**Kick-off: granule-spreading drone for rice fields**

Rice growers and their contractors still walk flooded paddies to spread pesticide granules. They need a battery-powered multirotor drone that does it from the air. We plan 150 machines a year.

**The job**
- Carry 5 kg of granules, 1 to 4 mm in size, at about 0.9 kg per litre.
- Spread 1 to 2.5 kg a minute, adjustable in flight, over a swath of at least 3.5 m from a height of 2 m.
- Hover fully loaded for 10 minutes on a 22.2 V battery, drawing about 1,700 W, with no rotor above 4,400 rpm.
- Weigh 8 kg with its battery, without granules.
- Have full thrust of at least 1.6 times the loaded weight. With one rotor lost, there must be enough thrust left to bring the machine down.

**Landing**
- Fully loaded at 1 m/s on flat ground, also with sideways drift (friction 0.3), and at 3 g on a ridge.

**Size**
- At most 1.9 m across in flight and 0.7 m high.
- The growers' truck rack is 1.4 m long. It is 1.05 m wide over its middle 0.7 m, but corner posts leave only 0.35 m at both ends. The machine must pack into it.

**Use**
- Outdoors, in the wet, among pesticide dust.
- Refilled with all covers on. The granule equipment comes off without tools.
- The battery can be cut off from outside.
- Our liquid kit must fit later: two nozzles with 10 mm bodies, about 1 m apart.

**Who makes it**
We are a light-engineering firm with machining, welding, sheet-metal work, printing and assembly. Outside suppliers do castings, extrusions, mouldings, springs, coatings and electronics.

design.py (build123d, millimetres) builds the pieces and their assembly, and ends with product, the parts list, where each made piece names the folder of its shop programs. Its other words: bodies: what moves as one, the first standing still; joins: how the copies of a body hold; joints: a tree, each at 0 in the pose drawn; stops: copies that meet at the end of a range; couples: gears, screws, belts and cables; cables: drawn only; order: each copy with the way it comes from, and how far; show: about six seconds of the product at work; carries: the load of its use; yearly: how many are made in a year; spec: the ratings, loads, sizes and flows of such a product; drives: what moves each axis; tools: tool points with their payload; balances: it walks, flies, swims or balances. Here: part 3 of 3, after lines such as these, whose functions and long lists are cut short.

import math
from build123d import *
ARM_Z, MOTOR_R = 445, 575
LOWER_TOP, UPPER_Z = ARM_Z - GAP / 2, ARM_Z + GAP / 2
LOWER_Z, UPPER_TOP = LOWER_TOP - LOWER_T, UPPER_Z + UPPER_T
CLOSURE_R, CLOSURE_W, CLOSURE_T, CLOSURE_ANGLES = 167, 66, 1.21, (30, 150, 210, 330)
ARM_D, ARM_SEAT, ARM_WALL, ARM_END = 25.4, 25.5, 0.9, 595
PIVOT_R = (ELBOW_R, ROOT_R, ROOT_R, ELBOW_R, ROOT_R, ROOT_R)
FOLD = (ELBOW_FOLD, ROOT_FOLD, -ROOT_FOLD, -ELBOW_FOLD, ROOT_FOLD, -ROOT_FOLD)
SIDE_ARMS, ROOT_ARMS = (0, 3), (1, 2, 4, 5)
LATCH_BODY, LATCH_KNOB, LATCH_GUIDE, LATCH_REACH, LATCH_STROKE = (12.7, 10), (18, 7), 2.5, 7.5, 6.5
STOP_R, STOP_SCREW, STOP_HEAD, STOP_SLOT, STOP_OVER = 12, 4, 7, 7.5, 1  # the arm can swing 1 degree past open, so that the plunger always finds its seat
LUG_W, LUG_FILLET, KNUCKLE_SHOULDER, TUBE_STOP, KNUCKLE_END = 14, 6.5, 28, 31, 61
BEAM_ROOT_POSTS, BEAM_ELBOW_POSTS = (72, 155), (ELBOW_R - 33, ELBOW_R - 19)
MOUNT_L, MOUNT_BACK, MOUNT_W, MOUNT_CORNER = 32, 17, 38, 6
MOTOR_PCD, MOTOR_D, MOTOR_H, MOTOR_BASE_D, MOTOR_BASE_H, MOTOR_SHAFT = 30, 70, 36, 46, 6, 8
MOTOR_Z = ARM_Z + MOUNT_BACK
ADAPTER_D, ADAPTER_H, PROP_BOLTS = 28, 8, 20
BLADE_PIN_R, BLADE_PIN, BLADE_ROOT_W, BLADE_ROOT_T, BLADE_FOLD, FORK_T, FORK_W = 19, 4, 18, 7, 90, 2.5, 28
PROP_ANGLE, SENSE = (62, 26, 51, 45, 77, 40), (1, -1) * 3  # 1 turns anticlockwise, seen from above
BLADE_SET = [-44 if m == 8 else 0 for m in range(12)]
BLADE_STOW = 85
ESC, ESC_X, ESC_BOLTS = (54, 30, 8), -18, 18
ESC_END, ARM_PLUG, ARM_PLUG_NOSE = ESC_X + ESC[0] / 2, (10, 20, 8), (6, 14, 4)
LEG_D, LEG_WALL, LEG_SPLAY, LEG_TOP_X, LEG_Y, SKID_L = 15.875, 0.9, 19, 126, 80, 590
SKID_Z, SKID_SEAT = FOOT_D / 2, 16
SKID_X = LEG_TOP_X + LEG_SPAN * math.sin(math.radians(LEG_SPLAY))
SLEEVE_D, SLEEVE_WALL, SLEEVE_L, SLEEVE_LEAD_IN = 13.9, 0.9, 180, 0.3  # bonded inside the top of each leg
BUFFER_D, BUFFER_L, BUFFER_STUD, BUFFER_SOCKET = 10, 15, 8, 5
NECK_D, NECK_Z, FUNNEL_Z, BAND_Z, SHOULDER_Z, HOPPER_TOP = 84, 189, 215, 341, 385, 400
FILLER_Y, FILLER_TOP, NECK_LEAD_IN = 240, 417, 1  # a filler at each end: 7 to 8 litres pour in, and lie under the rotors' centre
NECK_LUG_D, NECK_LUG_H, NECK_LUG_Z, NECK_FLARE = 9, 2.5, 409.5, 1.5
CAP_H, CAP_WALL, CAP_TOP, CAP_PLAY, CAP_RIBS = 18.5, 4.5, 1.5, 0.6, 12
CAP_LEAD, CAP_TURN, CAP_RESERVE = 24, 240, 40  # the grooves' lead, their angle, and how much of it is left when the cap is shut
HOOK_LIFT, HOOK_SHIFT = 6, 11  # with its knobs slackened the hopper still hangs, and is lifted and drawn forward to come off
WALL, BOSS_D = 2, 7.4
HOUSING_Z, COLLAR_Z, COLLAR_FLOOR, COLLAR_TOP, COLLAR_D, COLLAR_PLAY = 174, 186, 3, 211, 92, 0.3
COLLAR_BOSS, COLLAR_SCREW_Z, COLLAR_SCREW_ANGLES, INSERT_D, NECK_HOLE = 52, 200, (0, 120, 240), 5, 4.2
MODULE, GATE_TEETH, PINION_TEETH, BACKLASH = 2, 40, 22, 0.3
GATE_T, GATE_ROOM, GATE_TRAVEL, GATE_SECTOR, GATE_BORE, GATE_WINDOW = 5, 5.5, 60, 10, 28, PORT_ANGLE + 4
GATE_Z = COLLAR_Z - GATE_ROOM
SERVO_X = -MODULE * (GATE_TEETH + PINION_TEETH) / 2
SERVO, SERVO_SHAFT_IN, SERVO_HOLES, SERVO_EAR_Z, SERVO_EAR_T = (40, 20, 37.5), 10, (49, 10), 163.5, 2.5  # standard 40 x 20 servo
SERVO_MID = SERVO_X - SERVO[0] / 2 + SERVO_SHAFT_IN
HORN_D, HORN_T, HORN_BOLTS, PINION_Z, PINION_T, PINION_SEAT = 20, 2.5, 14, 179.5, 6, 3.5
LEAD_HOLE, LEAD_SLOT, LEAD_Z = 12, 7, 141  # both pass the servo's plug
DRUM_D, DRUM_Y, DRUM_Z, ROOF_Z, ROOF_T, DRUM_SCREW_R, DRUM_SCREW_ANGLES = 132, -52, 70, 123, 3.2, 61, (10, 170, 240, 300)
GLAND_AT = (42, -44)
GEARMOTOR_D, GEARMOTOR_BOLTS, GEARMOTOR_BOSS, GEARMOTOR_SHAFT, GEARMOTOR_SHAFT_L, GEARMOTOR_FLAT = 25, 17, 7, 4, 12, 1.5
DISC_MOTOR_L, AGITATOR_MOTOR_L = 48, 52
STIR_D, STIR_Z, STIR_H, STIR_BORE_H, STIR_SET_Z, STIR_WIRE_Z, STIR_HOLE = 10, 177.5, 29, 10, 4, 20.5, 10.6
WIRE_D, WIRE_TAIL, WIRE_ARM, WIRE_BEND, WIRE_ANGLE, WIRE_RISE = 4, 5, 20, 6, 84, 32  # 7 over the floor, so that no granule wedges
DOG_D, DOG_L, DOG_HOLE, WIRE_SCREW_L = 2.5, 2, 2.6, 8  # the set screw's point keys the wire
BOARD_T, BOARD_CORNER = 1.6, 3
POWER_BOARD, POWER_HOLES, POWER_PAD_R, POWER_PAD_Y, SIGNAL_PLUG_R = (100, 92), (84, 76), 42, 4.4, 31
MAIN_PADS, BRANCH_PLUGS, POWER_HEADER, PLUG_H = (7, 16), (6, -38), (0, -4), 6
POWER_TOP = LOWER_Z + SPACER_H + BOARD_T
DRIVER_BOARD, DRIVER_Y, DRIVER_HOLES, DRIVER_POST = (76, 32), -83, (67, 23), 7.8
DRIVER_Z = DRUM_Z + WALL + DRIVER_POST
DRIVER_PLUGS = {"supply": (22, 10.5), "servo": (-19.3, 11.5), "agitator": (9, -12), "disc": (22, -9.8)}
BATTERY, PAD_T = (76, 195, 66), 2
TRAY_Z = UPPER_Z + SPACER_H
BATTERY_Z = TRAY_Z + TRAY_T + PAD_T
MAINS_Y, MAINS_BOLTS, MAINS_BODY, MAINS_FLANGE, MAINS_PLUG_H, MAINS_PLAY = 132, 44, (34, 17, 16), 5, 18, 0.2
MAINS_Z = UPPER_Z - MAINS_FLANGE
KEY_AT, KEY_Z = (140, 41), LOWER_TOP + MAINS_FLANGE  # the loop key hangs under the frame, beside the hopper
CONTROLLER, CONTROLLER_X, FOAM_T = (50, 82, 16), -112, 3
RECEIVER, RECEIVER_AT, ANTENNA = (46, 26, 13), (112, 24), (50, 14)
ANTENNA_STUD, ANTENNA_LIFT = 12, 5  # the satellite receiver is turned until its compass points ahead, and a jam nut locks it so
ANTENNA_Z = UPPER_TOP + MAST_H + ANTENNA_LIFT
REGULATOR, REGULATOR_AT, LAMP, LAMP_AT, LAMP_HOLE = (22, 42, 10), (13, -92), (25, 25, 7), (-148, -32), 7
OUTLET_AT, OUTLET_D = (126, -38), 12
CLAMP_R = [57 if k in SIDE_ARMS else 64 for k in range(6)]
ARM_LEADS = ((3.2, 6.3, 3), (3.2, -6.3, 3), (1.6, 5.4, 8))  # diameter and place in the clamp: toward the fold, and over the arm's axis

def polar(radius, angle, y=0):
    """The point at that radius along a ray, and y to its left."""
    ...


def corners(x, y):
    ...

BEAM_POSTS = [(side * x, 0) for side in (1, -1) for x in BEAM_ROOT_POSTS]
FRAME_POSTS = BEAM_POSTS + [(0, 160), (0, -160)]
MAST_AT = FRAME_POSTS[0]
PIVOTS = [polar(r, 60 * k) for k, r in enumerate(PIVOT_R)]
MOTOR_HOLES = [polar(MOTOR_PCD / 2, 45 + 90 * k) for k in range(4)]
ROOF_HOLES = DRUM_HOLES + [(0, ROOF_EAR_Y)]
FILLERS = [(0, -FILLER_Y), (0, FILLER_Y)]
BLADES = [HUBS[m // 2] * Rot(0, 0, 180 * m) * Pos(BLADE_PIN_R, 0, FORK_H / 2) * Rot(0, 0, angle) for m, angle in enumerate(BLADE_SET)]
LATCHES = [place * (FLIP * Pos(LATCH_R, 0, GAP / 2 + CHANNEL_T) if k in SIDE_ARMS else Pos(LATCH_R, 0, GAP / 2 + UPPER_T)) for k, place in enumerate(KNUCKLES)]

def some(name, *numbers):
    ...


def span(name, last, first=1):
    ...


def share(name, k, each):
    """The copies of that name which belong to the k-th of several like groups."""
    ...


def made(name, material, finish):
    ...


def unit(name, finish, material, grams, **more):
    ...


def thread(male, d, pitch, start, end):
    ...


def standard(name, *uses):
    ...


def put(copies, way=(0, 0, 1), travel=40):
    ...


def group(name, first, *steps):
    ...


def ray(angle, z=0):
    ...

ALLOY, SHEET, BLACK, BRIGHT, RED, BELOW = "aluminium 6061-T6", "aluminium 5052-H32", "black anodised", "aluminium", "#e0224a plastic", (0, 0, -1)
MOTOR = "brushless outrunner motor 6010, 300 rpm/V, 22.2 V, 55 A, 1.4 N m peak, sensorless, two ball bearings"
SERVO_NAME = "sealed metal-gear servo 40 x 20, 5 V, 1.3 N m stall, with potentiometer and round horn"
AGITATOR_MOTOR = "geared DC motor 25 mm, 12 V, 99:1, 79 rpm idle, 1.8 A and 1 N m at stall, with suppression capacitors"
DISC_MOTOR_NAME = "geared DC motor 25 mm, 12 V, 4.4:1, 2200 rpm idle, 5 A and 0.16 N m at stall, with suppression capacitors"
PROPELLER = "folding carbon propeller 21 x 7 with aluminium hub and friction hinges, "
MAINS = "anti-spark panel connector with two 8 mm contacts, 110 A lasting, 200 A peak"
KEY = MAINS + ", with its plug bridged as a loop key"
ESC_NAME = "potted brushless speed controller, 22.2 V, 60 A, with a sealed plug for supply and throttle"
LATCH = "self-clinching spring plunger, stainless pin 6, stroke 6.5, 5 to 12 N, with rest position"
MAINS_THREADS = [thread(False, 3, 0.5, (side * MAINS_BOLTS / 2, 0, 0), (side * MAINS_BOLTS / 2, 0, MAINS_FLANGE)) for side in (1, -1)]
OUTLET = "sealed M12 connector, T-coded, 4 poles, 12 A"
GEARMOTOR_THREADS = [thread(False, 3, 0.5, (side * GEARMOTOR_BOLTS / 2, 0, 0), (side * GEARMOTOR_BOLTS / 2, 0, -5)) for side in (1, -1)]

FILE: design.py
PIECES = dict([
    *[made(name, ALLOY, BLACK) for name in ("Lower plate", "Upper plate", "Side closure", "Side beam", "Arm knuckle", "Long arm", "Short arm", "Leg socket", "Leg block", "Foot", "Skid", "Battery tray", "Antenna mast")],
    *[made(name, ALLOY, BRIGHT) for name in ("Motor saddle", "Motor cap", "Propeller adapter", "Hopper rod", "Disc hub")],
    *[made(name, SHEET, BLACK) for name in ("Right hopper bracket", "Left hopper bracket")],
    *[made(name, SHEET, BRIGHT) for name in ("Right elbow", "Left elbow")],
    *[made(name, "ASA", RED) for name in ("Collar", "Gate housing", "Servo box", "Column", "Drum", "Deflector", "Spreading disc")],
    *[made(name, "stainless steel 303", "stainless steel") for name in ("Pivot post", "Agitator hub")],
    made("Agitator", "stainless steel 304", "stainless steel"), made("Gate", "acetal (POM)", "black plastic"),
    *[made(name, "FR4", "green") for name in ("Power board", "Spreader board")],
    *[made(name, "aluminium 7075-T6", BLACK) for name in ("Leg", "Leg sleeve")],
    made("Standoff", ALLOY, "red anodised"), made("Nozzle holder", "ASA", "black plastic"),
    made("Canopy", "ASA", "white plastic"), made("Hopper", "HDPE", "#e4e6ea plastic"), made("Filler cap", "ASA", "grey plastic"), made("Gate pinion", "PETG", "white plastic"),
    *[made(name, "rubber EPDM", "black rubber") for name in ("Battery pad", "Lead clamp", "Gate wiper")],
    *[made(name, "foam", "dark grey foam") for name in ("Controller pad", "Cap seal", "Roof gasket")],
]) | {
    "Motor stator": unit(MOTOR, "aluminium", "aluminium", 125, threads=[thread(False, 3, 0.5, (x, y, 0), (x, y, MOTOR_BASE_H)) for x, y in MOTOR_HOLES]),
    "Motor rotor": unit(MOTOR, "black paint", "aluminium", 80, threads=[thread(False, 3, 0.5, (side * PROP_BOLTS / 2, 0, MOTOR_H), (side * PROP_BOLTS / 2, 0, MOTOR_H - 7)) for side in (1, -1)]),
    **{f"{hand} hub": unit(PROPELLER + hand.lower(), "aluminium", "aluminium", 20) for hand in ("Clockwise", "Anticlockwise")},
    **{f"{hand} blade": unit(PROPELLER + hand.lower(), "#26262b plastic", "carbon fibre", 19) for hand in ("Clockwise", "Anticlockwise")},
    "Speed controller": unit(ESC_NAME, "aluminium", "aluminium", 30),
    "Arm plug": unit(ESC_NAME, "black plastic", "PA6", 4),
    "Battery": unit("lithium polymer battery 22.2 V 16 Ah, 15 C, with protection board and thermistor", "dark grey plastic", "lithium polymer", 1900),
    "Battery strap": unit("hook-and-loop strap 20 x 350", "black fabric", "fabric", 6),
    "Battery socket": unit(MAINS, "black plastic", "PA6", 28, threads=MAINS_THREADS),
    "Battery plug": unit(MAINS, "black plastic", "PA6", 22),
    "Key socket": unit(KEY, "black plastic", "PA6", 28, threads=MAINS_THREADS),
    "Loop key": unit(KEY, "black plastic", "PA6", 24),
    "Flight controller": unit("flight controller 5 V 2 W, with gyroscopes, accelerometers and barometer", "black plastic", "ABS", 38),
    "Radio receiver": unit("2.4 GHz radio receiver 5 V 0.3 W, with a lost-link flag for the return home", "black plastic", "ABS", 12),
    "Satellite receiver": unit("satellite receiver with compass 5 V 0.3 W", "black plastic", "ABS", 28, threads=[thread(True, 4, 0.7, (0, 0, 0), (0, 0, -ANTENNA_STUD))]),
    "Status lamp": unit("sealed LED status lamp 5 V 1 W", "clear", "PC", 8),
    "Avionics regulator": unit("potted step-down regulator 22.2 V to 5 V, 3 A", "aluminium", "aluminium", 16),
    "Spreader regulator": unit("potted step-down regulator 22.2 V to 12 V, 8 A", "aluminium", "aluminium", 24),
    "Spreader socket": unit(OUTLET + ", panel socket", "nickel", "brass", 11, threads=[thread(True, 12, 1.5, (0, 0, 0), (0, 0, 10)), thread(True, 12, 1, (0, 0, -4), (0, 0, -12))]),
    "Spreader plug": unit(OUTLET + ", plug", "black plastic", "PA6", 10, threads=[thread(False, 12, 1, (0, 0, -5), (0, 0, -12))]),
    "Servo case": unit(SERVO_NAME, "grey plastic", "PA6", 50),
    "Servo horn": unit(SERVO_NAME, "aluminium", "aluminium", 6, threads=[thread(False, 3, 0.5, (side * HORN_BOLTS / 2, 0, PINION_Z - SERVO_EAR_Z), (side * HORN_BOLTS / 2, 0, PINION_Z - SERVO_EAR_Z - HORN_T - 1)) for side in (1, -1)]),
    "Agitator motor": unit(AGITATOR_MOTOR, "zinc steel", "steel", 86, threads=GEARMOTOR_THREADS),
    "Agitator shaft": unit(AGITATOR_MOTOR, "stainless steel", "stainless steel", 1.8),
    "Disc motor": unit(DISC_MOTOR_NAME, "zinc steel", "steel", 78, threads=GEARMOTOR_THREADS),
    "Disc shaft": unit(DISC_MOTOR_NAME, "stainless steel", "stainless steel", 1.8),

    "Pivot bush": unit("polymer plain bush 8 x 10 x 6", "dark grey plastic", "acetal (POM)", 0.3),
    "Tube grommet": unit("open end plug for 25.4 tube", "black rubber", "rubber EPDM", 2),
    "Lead grommet": unit("open grommet for a 17 hole", "black rubber", "rubber EPDM", 0.5),
    "Skid cap": unit("end cap for 16 tube", "dark grey rubber", "rubber EPDM", 3),
    "Servo grommet": unit("split grommet for a 12 hole and a 2.5 cable", "black rubber", "rubber EPDM", 0.6),
    "Hub seal": unit("V-ring VA-10", "black rubber", "rubber NBR", 0.4),
    "Canopy buffer": unit("rubber buffer 10 x 15, M4 stud and M4 socket", "black rubber", "rubber EPDM", 4,
                          threads=[thread(True, 4, 0.7, (0, 0, 0), (0, 0, -BUFFER_STUD)), thread(False, 4, 0.7, (0, 0, BUFFER_L), (0, 0, BUFFER_L - BUFFER_SOCKET))]),
    "Latch body": unit(LATCH, "black paint", "stainless steel 303", 5),
    "Latch pin": unit(LATCH, "black plastic", "stainless steel 303", 4),
    "Knuckle pin": unit("spring pin ISO 8752 3x30", "stainless steel", "stainless spring steel 301", 1),
    "Mount pin": unit("spring pin ISO 8752 3x32", "stainless steel", "stainless spring steel 301", 1.1),
    "Wave washer": unit("wave spring 8.2 x 13.8 x 0.2, free height 1.5, 40 N at 0.7", "stainless steel", "stainless spring steel 301", 0.2),
    "Lamp grommet": unit("split grommet for a 7 hole and a 3 cable", "black rubber", "rubber EPDM", 0.2),
    "Edge trim": unit("clip-on rubber edge trim for 1 mm sheet, 26 long", "black rubber", "rubber EPDM", 0.8),
    "Hopper knob": unit("star knob 32 with stainless stud M5x12 and nylon patch", "black plastic", "PA6", 11, threads=[thread(True, 5, 0.8, (0, 0, 0), (0, 0, -12))]),
    "Canopy screw": unit("nylon thumb screw M4x6", "white plastic", "PA6", 1, threads=[thread(True, 4, 0.7, (0, 0, 0), (0, 0, -6))]),
    "Wire set screw": unit("dog-point set screw ISO 4028 M4x8 with nylon patch", "stainless steel", "stainless steel 304", 0.5, threads=[thread(True, 4, 0.7, (0, 0, 0), (0, 0, DOG_L - WIRE_SCREW_L))]),
    "Socket nut": unit("flat panel nut M12x1.5, 15 across flats", "nickel", "brass", 2, threads=[thread(False, 12, 1.5, (0, 0, 0), (0, 0, 2.8))]),
    "Gland nut": unit("nylon gland locknut M12x1.5, 17 across flats", "black plastic", "PA6", 0.8, threads=[thread(False, 12, 1.5, (0, 0, 0), (0, 0, 5))]),
    "Neck seal": {"bought": "ORING 83x3", "material": "rubber EPDM"},
    "Gland": {"bought": "GLAND M12", "finish": "black plastic"},
    "Collar insert": {"bought": "INSERT M4x6"},
    **standard("STANDOFF M3x8", "Board spacer", "Tray spacer"),
    **standard("CLINCH M4", "Clinch nut"),
    **standard("ISO7380 M3x6", "Board screw, thread lock", "Tray screw, thread lock", "Battery socket screw, nylon patch", "Key socket screw, nylon patch",
               "Pinion screw, nylon patch", "Agitator motor screw, nylon patch", "Disc motor screw, nylon patch", "Disc screw, nylon patch"),
    **standard("ISO7380 M3x14", "Controller screw, nylon patch"),
    **standard("ISO7380 M3x16", "Holder bolt"),
    **standard("ISO7380 M3x22", "Foot bolt"),
    **standard("ISO7380 M3x25", "Leg bolt"),
    **standard("ISO7380 M4x6", "Bracket screw, thread lock"),
    **standard("ISO7380 M4x8", "Lower screw, thread lock", "Upper screw, thread lock", "Elbow screw, thread lock"),
    **standard("ISO7380 M5x10", "Upper pivot screw, thread lock", "Lower pivot screw, thread lock"),
    "Stop screw, thread lock": {"bought": "ISO4762 M4x6 class 10.9, zinc flake", "finish": "zinc steel", "material": "bolt steel 23MnB4"},  # tightened to 2.5 N m
    **standard("ISO4762 M3x8", "Motor screw, thread lock"),
    **standard("ISO4762 M3x12", "Pinch screw, thread lock"),
    **standard("ISO4762 M3x25", "Clamp screw, thread lock", "Propeller screw, thread lock"),  # the clamp screws are tightened crosswise to 0.5 N m
    "Socket screw, thread lock": {"bought": "ISO4762 M3x40 class 10.9, zinc flake", "finish": "zinc steel", "material": "bolt steel 23MnB4"},  # tightened to 1.2 N m
    **standard("ISO4762 M4x14", "Neck screw, nylon patch"),
    **standard("ISO4026 M3x3", "Hub set screw, thread lock"),
    **standard("ISO4026 M4x16", "Mast screw, thread lock"),
    **standard("ISO10511 M3", "Leg nut", "Foot nut", "Holder nut"),
    **standard("ISO10511 M4", "Buffer nut"),
    **standard("ISO4032 M4", "Jam nut"),
    **standard("TAPPING 2.9x9.5", "Lug screw", "Column screw", "Servo screw", "Roof screw", "Deflector screw", "Spreader board screw"),
    **standard("TAPPING 2.9x25", "Box screw"),
}

# Before an arm is folded its plunger is pulled, and both blades are folded back along the arm.
SPREAD = {f"blade {m + 1}": -angle for m, angle in enumerate(BLADE_SET)}
STOWED = {f"rotor {k + 1}": ((60 * k + 90 - PROP_ANGLE[k]) * SENSE[k]) % 360 for k in range(6)} | {f"blade {m + 1}": (-1) ** m * BLADE_STOW - angle for m, angle in enumerate(BLADE_SET)}
BODIES, JOINS, JOINTS, STOPS, DRIVES, ARM_STEPS, PROP_STEPS = {"frame": ["Lower plate-1"]}, [], [], [], [], [], []
for k in range(6):
    n, outward, side_arm = k + 1, ray(60 * k), k in SIDE_ARMS
    spar = f"Short arm-{SIDE_ARMS.index(k) + 1}" if side_arm else f"Long arm-{ROOT_ARMS.index(k) + 1}"
    track = ("Right elbow-1", "Left elbow-1")[SIDE_ARMS.index(k)] if side_arm else "Lower plate-1"
    hand = "Anticlockwise" if SENSE[k] > 0 else "Clockwise"
    hub, blades = f"{hand} hub-{k // 2 + 1}", share(f"{hand} blade", k // 2, 2)
    nozzle = [f"{name}-{SIDE_ARMS.index(k) + 1}" for name in ("Nozzle holder", "Holder bolt", "Holder nut")] if side_arm else []
    bushes = share("Pivot bush", k, 2)
    BODIES[f"arm {n}"] = [f"{name}-{n}" for name in ("Arm knuckle", "Knuckle pin", "Stop screw, thread lock", "Lead grommet", "Tube grommet", "Motor saddle", "Motor cap", "Mount pin",
                                                       "Speed controller", "Arm plug", "Motor stator")] + [
        spar, *nozzle, *bushes, *share("Pinch screw, thread lock", k, 2), *share("Clamp screw, thread lock", k, 4), *share("Motor screw, thread lock", k, 4), *share("Controller screw, nylon patch", k, 2)]
    BODIES[f"lock {n}"] = [f"Latch pin-{n}"]
    BODIES[f"rotor {n}"] = [f"Motor rotor-{n}", f"Propeller adapter-{n}", hub, *share("Propeller screw, thread lock", k, 2)]
    JOINS += [[spar, f"{name}-{n}", "clamp"] for name in ("Arm knuckle", "Motor saddle", "Motor cap")] + [[spar, name, "clamp"] for name in nozzle[:1]]
    # The bushes are sold oversize for a reamed seat, and are drawn at their fitted size
    JOINS += [[f"Tube grommet-{n}", spar, "press"], [f"Lead clamp-{n}", "Lower plate-1", "snap"]] + [[name, f"Arm knuckle-{n}", "press"] for name in (*bushes, f"Lead grommet-{n}")]
    JOINS += [[f"{pin}-{n}", f"{name}-{n}", "press"] for pin, name in (("Knuckle pin", "Arm knuckle"), ("Mount pin", "Motor saddle"), ("Mount pin", "Motor cap"))]
    JOINS += [[f"Latch body-{n}", track if side_arm else "Upper plate-1", "press"]]
    JOINTS += [
        {"name": f"fold {n}", "type": "hinge", "on": "frame", "moves": f"arm {n}", "at": [*PIVOTS[k], ARM_Z], "axis": [0, 0, math.copysign(1, FOLD[k])],
         "range": [-STOP_OVER, abs(FOLD[k])], "after": {f"lock {n}": LATCH_STROKE, **STOWED}, "holds_by": [f"Latch pin-{n}", f"Arm knuckle-{n}"]},
        {"name": f"lock {n}", "type": "slide", "on": "frame", "moves": f"lock {n}", "at": list(LATCHES[k].position), "axis": [0, 0, -1 if side_arm else 1],
         "range": [0, LATCH_STROKE], "holds_by": [f"Latch pin-{n}", f"Latch body-{n}"]},
        {"name": f"rotor {n}", "type": "hinge", "on": f"arm {n}", "moves": f"rotor {n}", "at": [*polar(MOTOR_R, 60 * k), MOTOR_Z + MOTOR_H / 2], "axis": [0, 0, SENSE[k]]},
    ]
    for m, blade in enumerate(blades, 2 * k):  # friction holds a blade for transport; it flies straight when the rotor starts
        ends = [way * BLADE_FOLD - BLADE_SET[m] for way in (-1, 1)]
        BODIES[f"blade {m + 1}"] = [blade]
        JOINTS += [{"name": f"blade {m + 1}", "type": "hinge", "on": f"rotor {n}", "moves": f"blade {m + 1}", "at": list(BLADES[m].position), "axis": [0, 0, 1], "range": ends, "holds_by": [blade, hub]}]
        STOPS += [{"joint": f"blade {m + 1}", "at": at, "between": [blade, hub]} for at in ends]
    STOPS += [{"joint": f"fold {n}", "at": at, "between": [f"Stop screw, thread lock-{n}", track]} for at in (-STOP_OVER, abs(FOLD[k]))]
    STOPS += [{"joint": f"lock {n}", "at": at, "between": [f"Latch pin-{n}", f"Latch body-{n}"]} for at in (0, LATCH_STROKE)]
    DRIVES += [{"joint": f"rotor {n}", "by": [f"Motor stator-{n}", f"Motor rotor-{n}"], "rated": 0.9, "peak": 1.4, "speed": 26400}]
    ARM_STEPS += [
        group(f"motor {n}", [f"Motor stator-{n}", f"Motor rotor-{n}"], put(f"Motor saddle-{n}", BELOW), put(share("Motor screw, thread lock", k, 4), BELOW)),
        group(f"arm {n}", f"Arm knuckle-{n}", put(bushes[0]), put(bushes[1], BELOW), put(f"Lead grommet-{n}", outward), put(spar, outward, 60),
              put(f"Knuckle pin-{n}"), put(share("Pinch screw, thread lock", k, 2)),
              *([put(nozzle[0], outward, 110), put(nozzle[1], ray(60 * k + 90)), put(nozzle[2], ray(60 * k - 90)), put(f"Pivot post-{n}"), put(f"Wave washer-{n}")] if side_arm else []),
              put(f"Tube grommet-{n}", outward), put(f"@motor {n}"), put(f"Motor cap-{n}", BELOW), put(f"Mount pin-{n}", BELOW), put(share("Clamp screw, thread lock", k, 4), BELOW),
              put(f"Speed controller-{n}", BELOW), put(share("Controller screw, nylon patch", k, 2), BELOW)),
        *([put(f"@arm {n}", outward, 60) | {"aside": {f"Latch pin-{n}": [0, 0, -LATCH_STROKE]}}] if side_arm else [put(f"@arm {n}", travel=60), put(f"Wave washer-{n}")]),
        put(f"Arm plug-{n}", outward),
    ]
    PROP_STEPS += [put(f"Propeller adapter-{n}"), put([hub, *blades]), put(share("Propeller screw, thread lock", k, 2))]

BODIES |= {
    "gate": ["Gate-1"],
    "pinion": ["Servo horn-1", "Gate pinion-1", *span("Pinion screw, nylon patch", 2)],
    "agitator": ["Agitator shaft-1", "Agitator hub-1", "Hub set screw, thread lock-1", "Agitator-1", "Wire set screw-1", "Hub seal-1"],
    "disc": ["Disc shaft-1", "Disc hub-1", "Hub set screw, thread lock-2", "Spreading disc-1", *span("Disc screw, nylon patch", 3)],
    **{f"cap {n}": [f"Filler cap-{n}", f"Cap seal-{n}"] for n in (1, 2)},
}
HOPPER_BRACKETS = ("Right hopper bracket-1", "Left hopper bracket-1")
BEAM_STANDOFFS = [share("Standoff", k, 2) + share("Standoff", len(FRAME_POSTS) // 2 + k, 2) for k in range(2)]
JOINS += [
    # Spacers and nuts are self-clinching: the sheet flows into their grooves
    *[[name, "Lower plate-1", "press"] for name in span("Board spacer", 4)],
    *[[name, "Upper plate-1", "press"] for name in span("Tray spacer", 4)],
    *[[name, bracket, "press"] for k, bracket in enumerate(HOPPER_BRACKETS) for name in share("Clinch nut", k, 4)],
    *[[name, "Collar-1", "press"] for name in span("Collar insert", 3)],  # knurled, and set with heat
    ["Servo grommet-1", "Column-1", "press"], ["Lamp grommet-1", "Upper plate-1", "press"], ["Hub seal-1", "Agitator hub-1", "press"],
    ["Gate wiper-1", "Collar-1", "glue"], ["Roof gasket-1", "Column-1", "glue"],
    *[join for n in (1, 2) for join in ([f"Cap seal-{n}", f"Filler cap-{n}", "glue"], [f"Edge trim-{n}", f"Side beam-{n}", "clamp"])],
    *[[name, f"Side beam-{k + 1}", "glue"] for k in range(2) for name in BEAM_STANDOFFS[k]],
    *[[f"Leg sleeve-{n}", f"Leg-{n}", "glue"] for n in range(1, 5)],  # toughened epoxy over the whole length; a pin keeps the bolt holes in line while it cures
    *[[f"{name}-{n}", f"Skid-{1 if n in (1, 4) else 2}", how] for n in range(1, 5) for name, how in (("Foot", "glue"), ("Skid cap", "press"))],
    # These stick by double-sided tape, and peel off to be changed
    *[[name, "Lower plate-1", "glue"] for name in ("Avionics regulator-1", "Spreader regulator-1", "Status lamp-1")],
    *[[name, "Upper plate-1", "glue"] for name in ("Controller pad-1", "Radio receiver-1")],
    ["Flight controller-1", "Controller pad-1", "glue"], ["Battery pad-1", "Battery tray-1", "glue"],
    *[[name, other, "tie"] for name in span("Battery strap", 2) for other in ("Battery-1", "Battery tray-1")],  # closed by hook and loop
]
JOINTS += [
    {"name": "gate", "type": "hinge", "on": "frame", "moves": "gate", "at": [0, 0, GATE_Z + GATE_T / 2], "axis": [0, 0, -1], "range": [0, GATE_TRAVEL]},
    {"name": "pinion", "type": "hinge", "on": "frame", "moves": "pinion", "at": [SERVO_X, 0, SERVO_EAR_Z + 8], "axis": [0, 0, 1]},
    {"name": "agitator", "type": "hinge", "on": "frame", "moves": "agitator", "at": [0, 0, HOUSING_Z], "axis": [0, 0, 1]},
    {"name": "disc", "type": "hinge", "on": "frame", "moves": "disc", "at": [0, DRUM_Y, DRUM_Z + WALL], "axis": [0, 0, 1]},
    *[{"name": f"filler cap {n}", "type": "screw", "on": "frame", "moves": f"cap {n}", "at": [x, y, NECK_LUG_Z], "axis": [0, 0, 1], "pitch": CAP_LEAD, "range": [0, CAP_TURN],
       "comes_out": True, "holds_by": [f"Cap seal-{n}", "Hopper-1"]} for n, (x, y) in enumerate(FILLERS, 1)],
]
DRIVES += [
    {"joint": "gate", "by": ["Servo case-1", "Servo horn-1"], "rated": 0.8, "peak": 2.2, "speed": 150},
    {"joint": "agitator", "by": ["Agitator motor-1", "Agitator shaft-1"], "rated": 0.4, "peak": 1, "speed": 360},
    {"joint": "disc", "by": ["Disc motor-1", "Disc shaft-1"], "rated": 0.04, "peak": 0.16, "speed": 6600},
]

LEG_STEPS = []
for k, (x, y) in enumerate(corners(1, 1)):
    n, down = k + 1, (x * math.sin(math.radians(LEG_SPLAY)), 0, -math.cos(math.radians(LEG_SPLAY)))
    LEG_STEPS += [
        group(f"leg {n}", f"Leg-{n}", put(f"Leg sleeve-{n}", [-v for v in down], SLEEVE_L + 10)),
        put(f"@leg {n}", down, 50), put(f"Leg bolt-{n}", (0, -x, 0)), put(f"Leg nut-{n}", (0, x, 0), 15),
    ]
for k, (x, feet) in enumerate(((1, (1, 4)), (-1, (2, 3)))):
    down = (x * math.sin(math.radians(LEG_SPLAY)), 0, -math.cos(math.radians(LEG_SPLAY)))
    LEG_STEPS += [
        group(f"skid {k + 1}", f"Skid-{k + 1}", *[put(f"{name}-{n}", (0, way, 0), 250) for n, way in zip(feet, (1, -1)) for name in ("Foot", "Skid cap")]),
        put(f"@skid {k + 1}", down, 60), put(some("Foot bolt", *feet), (0, -x, 0)), put(some("Foot nut", *feet), (0, x, 0), 15),
    ]

latch = lambda k: [f"Latch body-{k + 1}", f"Latch pin-{k + 1}"]
ORDER = [
    {"put": ["Lower plate-1"]}, put(span("Board spacer", 4), BELOW), put("Spreader socket-1", BELOW), put("Socket nut-1"),
    *[step for k, bracket in enumerate(HOPPER_BRACKETS) for step in (group(f"bracket {k + 1}", bracket, put(share("Clinch nut", k, 4), BELOW)), put(f"@bracket {k + 1}", BELOW))],
    put(span("Bracket screw, thread lock", 8)),
    # The power board comes as a loom, with its leads and both sockets soldered on and varnished; each arm's leads are drawn through it, and then get their plug's housing.
    put("Power board-1"), put(span("Board screw, thread lock", 4)), put("Key socket-1"), put(span("Key socket screw, nylon patch", 2), BELOW),
    put(span("Lead clamp", 6)), put(["Avionics regulator-1", "Spreader regulator-1"]), put("Status lamp-1", BELOW),
    *[step for k in range(2) for step in (group(f"beam {k + 1}", f"Side beam-{k + 1}", put(BEAM_STANDOFFS[k]), put(f"Edge trim-{k + 1}", ray(180 * k))), put(f"@beam {k + 1}"))],
    put(span("Standoff", len(FRAME_POSTS), len(BEAM_POSTS) + 1)), put(span("Lower screw, thread lock", len(FRAME_POSTS)), BELOW),
    *[step for k, elbow in zip(SIDE_ARMS, ("Right elbow-1", "Left elbow-1")) for step in (group(f"elbow {k + 1}", elbow, put(latch(k), BELOW)), put(f"@elbow {k + 1}", (0, -1, 0), 60))],
    put(span("Elbow screw, thread lock", 4)), put(span("Elbow screw, thread lock", 8, 5), BELOW),
    put([f"Pivot post-{k + 1}" for k in ROOT_ARMS]), *ARM_STEPS, put(span("Lower pivot screw, thread lock", 6), BELOW), put([f"Stop screw, thread lock-{k + 1}" for k in ROOT_ARMS], BELOW),
    # The elbows' stop screws are brought in from the front, beside the plungers' knobs.
    put([f"Stop screw, thread lock-{k + 1}" for k in SIDE_ARMS], BELOW) | {"path": [[0, 0, -7], [0, 5, 0], [0, 0, -33]]},
    *[step for k, angle in enumerate(CLOSURE_ANGLES) for step in (
        group(f"closure {k + 1}", f"Side closure-{k + 1}", put(f"Canopy buffer-{k + 1}", ray(angle)), put(f"Buffer nut-{k + 1}", ray(angle + 180))), put(f"@closure {k + 1}"))],
    group("deck", "Upper plate-1", put(span("Tray spacer", 4), BELOW), *[put(latch(k)) for k in ROOT_ARMS], put("Battery socket-1", BELOW), put(span("Battery socket screw, nylon patch", 2))),
    put(span("Leg block", 4)), put("@deck"), put(span("Upper screw, thread lock", len(FRAME_POSTS) - 1)), put(span("Upper pivot screw, thread lock", 6)),
    put(span("Leg socket", 4), BELOW), put(span("Socket screw, thread lock", 16), travel=50), *LEG_STEPS,
    put("Lamp grommet-1"), put("Mast screw, thread lock-1"), put("Antenna mast-1"), put("Controller pad-1"), put("Flight controller-1"), put("Radio receiver-1"),
    group("compass", "Satellite receiver-1", put("Jam nut-1", BELOW)), put("@compass"),
    put("Battery tray-1"), put(span("Tray screw, thread lock", 4)), put("Battery pad-1"),
    group("servo", "Servo box-1", put(["Servo case-1", "Servo horn-1"], travel=60), put(span("Servo screw", 4))),
    group("stirrer", ["Agitator motor-1", "Agitator shaft-1"], put("Agitator hub-1"), put("Hub set screw, thread lock-1", (1, 0, 0))),
    group("head", "Gate housing-1", put("@stirrer", BELOW, 50), put(span("Agitator motor screw, nylon patch", 2)), put("@servo", BELOW)),
    # The servo's plug is passed into the column before the split grommet goes round its lead.
    group("roof", "Column-1", put("Roof gasket-1", BELOW), put("Gland-1"), put("Gland nut-1", BELOW), put("@head", travel=70), put(span("Column screw", 4)),
          put("Servo grommet-1") | {"path": [[8, 0, 0], [0, 0, -45]]}),
    group("lid", "Collar-1", *[put(f"Collar insert-{k + 1}", ray(angle)) for k, angle in enumerate(COLLAR_SCREW_ANGLES)], put("Gate wiper-1", BELOW), put("Neck seal-1")),
    group("thrower", "Disc hub-1", put("Spreading disc-1", BELOW), put(span("Disc screw, nylon patch", 3), BELOW)),
    group("spreader", "Drum-1", put(["Disc motor-1", "Disc shaft-1"], travel=80), put(span("Disc motor screw, nylon patch", 2), BELOW), put("Spreader board-1", travel=60), put(span("Spreader board screw", 4), travel=60),
          put("Deflector-1", BELOW), put(span("Deflector screw", 4), BELOW), put("@thrower", BELOW), put("Hub set screw, thread lock-2", (0, -1, 0), 70),
          put("@roof"), put(span("Roof screw", len(ROOF_HOLES))),  # the roof's three leads have 100 of slack, and are plugged in while it is held over the drum
          put("Gate pinion-1"), put(span("Pinion screw, nylon patch", 2)), put("Gate-1"), put("@lid"), put(span("Box screw", 4)), put(span("Lug screw", 2)),
          put("Hub seal-1"), put("Agitator-1") | {"path": [[WIRE_TAIL + STIR_D / 2 + 1.5, 0, 0], [0, 0, 40]]}, put("Wire set screw-1")),
    *[group(f"cap {n}", f"Filler cap-{n}", put(f"Cap seal-{n}", BELOW)) for n in (1, 2)],
    group("payload", "Hopper-1", put(span("Hopper rod", 2), (1, 0, 0), 220), put(span("Hopper knob", 2), (1, 0, 0)), put(span("Hopper knob", 4, 3), (-1, 0, 0)),
          *[put(f"@cap {n}", travel=CAP_H) | {"lead": CAP_LEAD, "at": [x, y, FILLER_TOP]} for n, (x, y) in enumerate(FILLERS, 1)],
          put("@spreader", BELOW, 80), *[put(f"Neck screw, nylon patch-{k + 1}", ray(angle)) for k, angle in enumerate(COLLAR_SCREW_ANGLES)]),
    put("@payload") | {"path": [[0, 0, HOOK_LIFT], [0, HOOK_SHIFT, 0], [0, 0, -450]]}, put("Spreader plug-1", BELOW),
    *PROP_STEPS,
    put("Battery-1"), {"put": span("Battery strap", 2), "in_place": "tied"}, put("Battery plug-1"),  # the straps are threaded through the tray and pressed shut
    put("Canopy-1", travel=170), *[put(f"Canopy screw-{k + 1}", ray(angle)) for k, angle in enumerate(CLOSURE_ANGLES)], put("Loop key-1", BELOW),
]


def cable(d, colour, *bends, bodies=None):
    """A cable from its first point to its last, round each corner between them at 3.3 diameters."""
    points, bodies = [Vector(p) for p in bends], bodies or ["frame"] * len(bends)
    ways = [(b - a).normalized() for a, b in zip(points, points[1:])]
    through = [(bodies[0], points[0], ways[0])]
    for body, point, before, after in zip(bodies[1:], points[1:], ways, ways[1:]):
        reach = 3.3 * d * math.tan(math.radians(before.get_angle(after)) / 2)
        through += [(body, point - before * reach, before), (body, point + after * reach, after)] if reach > 0.5 else [(body, point, (before + after).normalized())]
    through.append((bodies[-1], points[-1], ways[-1]))
    return {"d": d, "finish": f"{colour} rubber", "through": [[body, [round(v, 2) for v in at], [round(v, 3) for v in way]] for body, at, way in through]}


def pair(*bends):
    """Both leads of a small motor, side by side."""
    return [cable(1.6, colour, *[Vector(p) + side * Vector(1.3, 0, 0 if n in (0, len(bends) - 1) else 1) for n, p in enumerate(bends)]) for side, colour in ((-1, "red"), (1, "black"))]


# Rails
#   22.2 V  battery, 15 C (240 A), through its plug, the loop key and 8 AWG to the power board: 76 A in a loaded hover, 200 A peak.
#           As on other aircraft the rotors have no fuse; the pack's protection board opens on a short circuit.
#           The loop key under the frame is the main switch: it goes in last, with the canopy shut, and is pulled first.
#           Only the key and the transmitter's stop switch cut the rotors. If the link is lost, the gate shuts and the aircraft returns and lands.
#   5 V     avionics regulator (3 A) behind a 2 A fuse: 0.8 A for flight controller, radio receiver, satellite receiver and lamp.
#   12 V    spreader regulator (8 A) behind a 5 A fuse: 2.5 A through the M12 plug to the spreader board, which makes the servo's 5 V (3 A).
#           Each spreader motor returns through a shunt that the board reads: after 0.3 s of stall it switches both off, shuts the gate
#           and warns the pilot by the serial line. The board's own 5 A fuse is for short circuits.
# Drivers and inputs
#   Rotor motors (34 A peak from the battery, 44 A a phase): a 60 A controller under each, fed by two 14 AWG leads and a throttle pair
#     that run inside the arm to its plug, and three 16 AWG phases to the motor. They are sensorless and have no brake.
#   Disc motor (5 A at stall) and agitator motor (1.8 A at stall): a 17 A low-side switch each on the spreader board, by two leads.
#   Gate servo with its potentiometer: a three-core lead from the spreader board.
#   Radio receiver, satellite receiver, lamp: a port each on the flight controller, whose eight-core lead to the power board carries
#     the six throttles and the battery's voltage, and whose serial line reaches the spreader through its plug.
# Battery and arm leads are soldered to the power board on the bench, and both boards are varnished. An arm comes off at its plug, whose contacts pull out of their housing.
# The other leads end in keyed plugs, which are not drawn
PLUG_TOP, DECK_WAY, UNDER_TRAY, UNDER_DECK = POWER_TOP + PLUG_H, UPPER_TOP + FOAM_T + CONTROLLER[2] / 2, (UPPER_TOP + TRAY_Z) / 2, UPPER_Z - 6
ESC_Z, POLE, FLOOR_WAY, BOARD_WAY = ARM_Z - MOUNT_BACK - ESC[2] / 2, MAIN_PADS[0], LOWER_TOP + 6, POWER_TOP + 22
key_lead = lambda y: [(KEY_AT[0], KEY_AT[1] + y, KEY_Z), (KEY_AT[0], KEY_AT[1] + y, UNDER_DECK), (KEY_AT[0] - 40, KEY_AT[1] + y, UNDER_DECK)]
CABLES = [
    # The main leads are taped side by side, to the board and out to the key and back, so that their fields cancel at the compass.
    *[cable(6.2, colour, (x, BATTERY[1] / 2, BATTERY_Z + 48), (x, MAINS_Y, BATTERY_Z + 48), (x, MAINS_Y, MAINS_Z + MAINS_BODY[2] + MAINS_PLUG_H)) for x, colour in ((POLE, "red"), (-POLE, "black"))],
    cable(6.2, "red", (POLE, MAINS_Y, MAINS_Z), (POLE, MAINS_Y, FLOOR_WAY), (0, 92, FLOOR_WAY), (0, 58, BOARD_WAY), (0, MAIN_PADS[1] + POLE, BOARD_WAY),
          (50, 27, UNDER_DECK + 1), (KEY_AT[0] - 40, KEY_AT[1], UNDER_DECK), *key_lead(POLE)[1::-1]),
    cable(6.2, "red", *key_lead(-POLE), (50, 20, UNDER_DECK + 1), (*MAIN_PADS, BOARD_WAY), (*MAIN_PADS, POWER_TOP)),
    cable(6.2, "black", (-POLE, MAINS_Y, MAINS_Z), (-POLE, MAINS_Y, FLOOR_WAY), (-POLE, 92, FLOOR_WAY), (-POLE, 58, BOARD_WAY), (-POLE, MAIN_PADS[1], BOARD_WAY), (-POLE, MAIN_PADS[1], POWER_TOP)),
]
for k in range(6):
    # All three leads pass the pivot on the inside of the fold, so that folding slackens them.
    arm, inside, pivot, tip = f"arm {k + 1}", math.copysign(1, FOLD[k]), PIVOT_R[k], MOTOR_R + ESC_END + ARM_PLUG[0]
    at = lambda rows: [(*polar(r, 60 * k, y), z) for r, y, z in rows]
    for (d, aside, high), (lane, level) in zip(ARM_LEADS, ((8, -1.7), (8, 1.7), (6.8, 4))):
        pole = math.copysign(1, inside * aside) if d > 2 else 0  # -1 is plus, 1 is minus, 0 the throttle
        start = (POWER_PAD_R, pole * POWER_PAD_Y, POWER_TOP) if pole else (SIGNAL_PLUG_R, 0, PLUG_TOP)
        held, mouth, loop = (inside * aside, ARM_Z + high), (3.4 * (pole or inside), ARM_Z + (0.5 if pole else 3.5)), ARM_END + (14 if pole else 17)
        straight = [(BEAM_ROOT_POSTS[1] + 20, *held), (pivot - 60, inside * lane, ARM_Z + level)] if k in SIDE_ARMS else [(CLAMP_R[k] + 6, *held)]
        fixed = [start, (*start[:2], held[1]), (CLAMP_R[k] - 3.5, *held), *straight, *[(pivot - r, inside * lane, ARM_Z + level) for r in (22, 6)]]
        moving = [*[(pivot + r, inside * (lane - 3.8), ARM_Z + level) for r in (24, KNUCKLE_END)], (ARM_END - 40, *mouth), (loop, *mouth), (loop, pole * 5, ESC_Z), (tip, pole * 5, ESC_Z)]
        CABLES.append(cable(d, ("white", "black", "red")[int(pole)], *at(fixed + moving), bodies=["frame"] * len(fixed) + [arm] * len(moving)))
    for angle in (126, 133, 140):
        (x, y), (u, v), z = polar(MOTOR_D / 2 + 3.5, angle), polar(MOTOR_BASE_D / 2, angle), MOTOR_Z + MOTOR_BASE_H / 2
        CABLES.append(cable(2.6, "black", *at([(MOTOR_R + x, ESC[1] / 2, ESC_Z), (MOTOR_R + x, y, ESC_Z), (MOTOR_R + x, y, z), (MOTOR_R + u, v, z)]), bodies=[arm] * 4))

REGULATOR_TOP, REGULATOR_IN, REGULATOR_OUT = LOWER_TOP + REGULATOR[2], REGULATOR_AT[1] + 16, REGULATOR_AT[1] - 18
PORT_X, PORT_Y, OUTLET_TOP = CONTROLLER_X + CONTROLLER[0] / 2, CONTROLLER[1] / 2, LOWER_Z + 10
rear_port = lambda x: [(CONTROLLER_X + x, -PORT_Y - 28, DECK_WAY), (CONTROLLER_X + x, -PORT_Y, DECK_WAY)]
side_port = lambda y: [(PORT_X, y, DECK_WAY - 3), (PORT_X + 9, y, DECK_WAY - 3), (PORT_X + 29, y, UNDER_TRAY)]
down_to = lambda x, y, high, z: [(x, y, high), (x, y, z)]
driver_plug = lambda name, high: down_to(DRIVER_PLUGS[name][0], DRIVER_PLUGS[name][1] + DRIVER_Y, high, DRIVER_Z + BOARD_T + PLUG_H)
CABLES += [
    *[cable(3, "black", *down_to(side * BRANCH_PLUGS[0], BRANCH_PLUGS[1], UNDER_DECK, PLUG_TOP)[::-1], *down_to(side * REGULATOR_AT[0], REGULATOR_IN, UNDER_DECK, REGULATOR_TOP)) for side in (1, -1)],
    cable(3, "black", *down_to(-REGULATOR_AT[0], REGULATOR_OUT, DECK_WAY + 3, REGULATOR_TOP)[::-1], (-52, -108, DECK_WAY + 3), *rear_port(12)),
    cable(3, "black", *down_to(REGULATOR_AT[0], REGULATOR_OUT, UNDER_DECK, REGULATOR_TOP)[::-1], (45, -60, UNDER_DECK), *down_to(OUTLET_AT[0], OUTLET_AT[1] - 2, UNDER_DECK, OUTLET_TOP)),
    cable(4, "grey", *side_port(-12), *down_to(*POWER_HEADER, UNDER_TRAY, PLUG_TOP)),
    cable(2, "white", *side_port(-24), (0, -24, UNDER_TRAY), (30, -24, UNDER_DECK + 1), *down_to(OUTLET_AT[0], OUTLET_AT[1] + 2, UNDER_DECK + 1, OUTLET_TOP)),
    cable(3, "black", *down_to(*LAMP_AT, DECK_WAY, LOWER_Z)[::-1], (LAMP_AT[0], -PORT_Y - 28, DECK_WAY), *rear_port(-12)),
    cable(3, "black", *down_to(MAST_AT[0] + 12, MAST_AT[1] - 8, ANTENNA_Z, DECK_WAY + 10), (56, -104, DECK_WAY + 10), (-56, -104, DECK_WAY + 10), (CONTROLLER_X, -85, DECK_WAY), *rear_port(0)),
    cable(2.5, "black", (RECEIVER_AT[0], RECEIVER_AT[1] + RECEIVER[1] / 2, DECK_WAY - 4), (RECEIVER_AT[0], 60, DECK_WAY - 4), (55, 104, DECK_WAY + 3), (-55, 104, DECK_WAY + 3),
          (CONTROLLER_X, 60, DECK_WAY), (CONTROLLER_X, PORT_Y, DECK_WAY)),
    cable(4.5, "black", *down_to(*OUTLET_AT, LOWER_Z - 34, BAND_Z), (GLAND_AT[0] + 20, GLAND_AT[1], COLLAR_TOP), *down_to(*GLAND_AT, HOUSING_Z, ROOF_Z - 20), *driver_plug("supply", ROOF_Z - 20)),
    cable(2.5, "black", (SERVO_MID + SERVO[0] / 2, 0, LEAD_Z), *down_to(-24, 0, LEAD_Z, ROOF_Z - 21), (-35, -22, ROOF_Z - 21), (-35, -48, ROOF_Z - 21), *driver_plug("servo", ROOF_Z - 21)),
    *pair(*down_to(0, 0, HOUSING_Z - AGITATOR_MOTOR_L, ROOF_Z - 15), (-32, -14, ROOF_Z - 15), (-28, -80, ROOF_Z - 15), *driver_plug("agitator", ROOF_Z - 15)),
    *pair(Vector(0, DRUM_Y, ROOF_Z - 7) + Vector(polar(GEARMOTOR_D / 2 - 0.3, 298)), *driver_plug("disc", ROOF_Z - 7)),
]

each = lambda joint, value: {f"{joint} {k + 1}": value(k) for k in range(6)}
turns = lambda count: each("rotor", lambda k: STOWED[f"rotor {k + 1}"] + 360 * count)
SHOW = [
    {"move": STOWED | each("lock", lambda k: LATCH_STROKE), "seconds": 0.5},
    {"move": each("fold", lambda k: abs(FOLD[k])), "seconds": 0.8},
    {"move": each("fold", lambda k: 0), "seconds": 0.8},
    {"move": SPREAD | each("lock", lambda k: 0), "seconds": 0.4},
    {"move": turns(2) | {"disc": 360}, "seconds": 0.8},
    {"move": turns(4) | {"disc": 720, "agitator": 180, "gate": GATE_TRAVEL}, "seconds": 0.7, "steady": True},
    {"move": turns(9) | {"disc": 1620, "agitator": 630}, "seconds": 1.7, "steady": True},
    {"move": turns(11) | {"disc": 1980, "agitator": 720, "gate": 0}, "seconds": 0.7, "steady": True},
]

product = {
    "name": "Six-rotor agricultural drone with granule spreader",
    "yearly": 150,
    "pieces": PIECES,
    "bodies": BODIES,
    "joins": JOINS,
    "joints": JOINTS,
    "stops": STOPS,
    "couples": [{"follows": "pinion", "drive": "gate", "ratio": GATE_TEETH / PINION_TEETH, "between": ["Gate pinion-1", "Gate-1"]}],
    "drives": DRIVES,
    "tools": [{"on": "Hopper-1", "at": [0, 0, HOPPER_TOP], "payload_kg": 5}],
    "carries": [{"on": ["Hopper-1"], "newtons": 49}],
    "balances": True,
    "cables": CABLES,
    "order": ORDER,
    "show": SHOW,
    # Power and time are estimates for a loaded hover: figure of merit 0.65, drives 82% efficient, 80% of the charge.
    "spec": {
        "grams": 8000, "volts": 22.2, "watts": 1700, "run_hours": 0.17, "use": "outdoor, wet", "rpm": 4400,
        # Each rotor's full thrust is taken as 4.3 kg, and a landing on a ridge as 3 g; at 1 m/s on flat ground, loaded, legs and frame spring 10 and each leg takes 370 N.
        "loads": [{"on": f"Motor saddle-{k + 1}", "newtons": 42, "way": [0, 0, 1], "at": [*polar(MOTOR_R, 60 * k), MOTOR_Z]} for k in range(6)]
        + [{"on": f"Skid-{k + 1}", "newtons": 210, "way": [0, 0, 1], "at": [side * SKID_X, 0, SKID_Z]} for k, side in enumerate((1, -1))]
        + [{"on": f"Foot-{k + 1}", "newtons": 370, "way": [0, 0, 1], "at": [x, y, SKID_Z]} for k, (x, y) in enumerate(corners(SKID_X, LEG_Y))],
    },
}
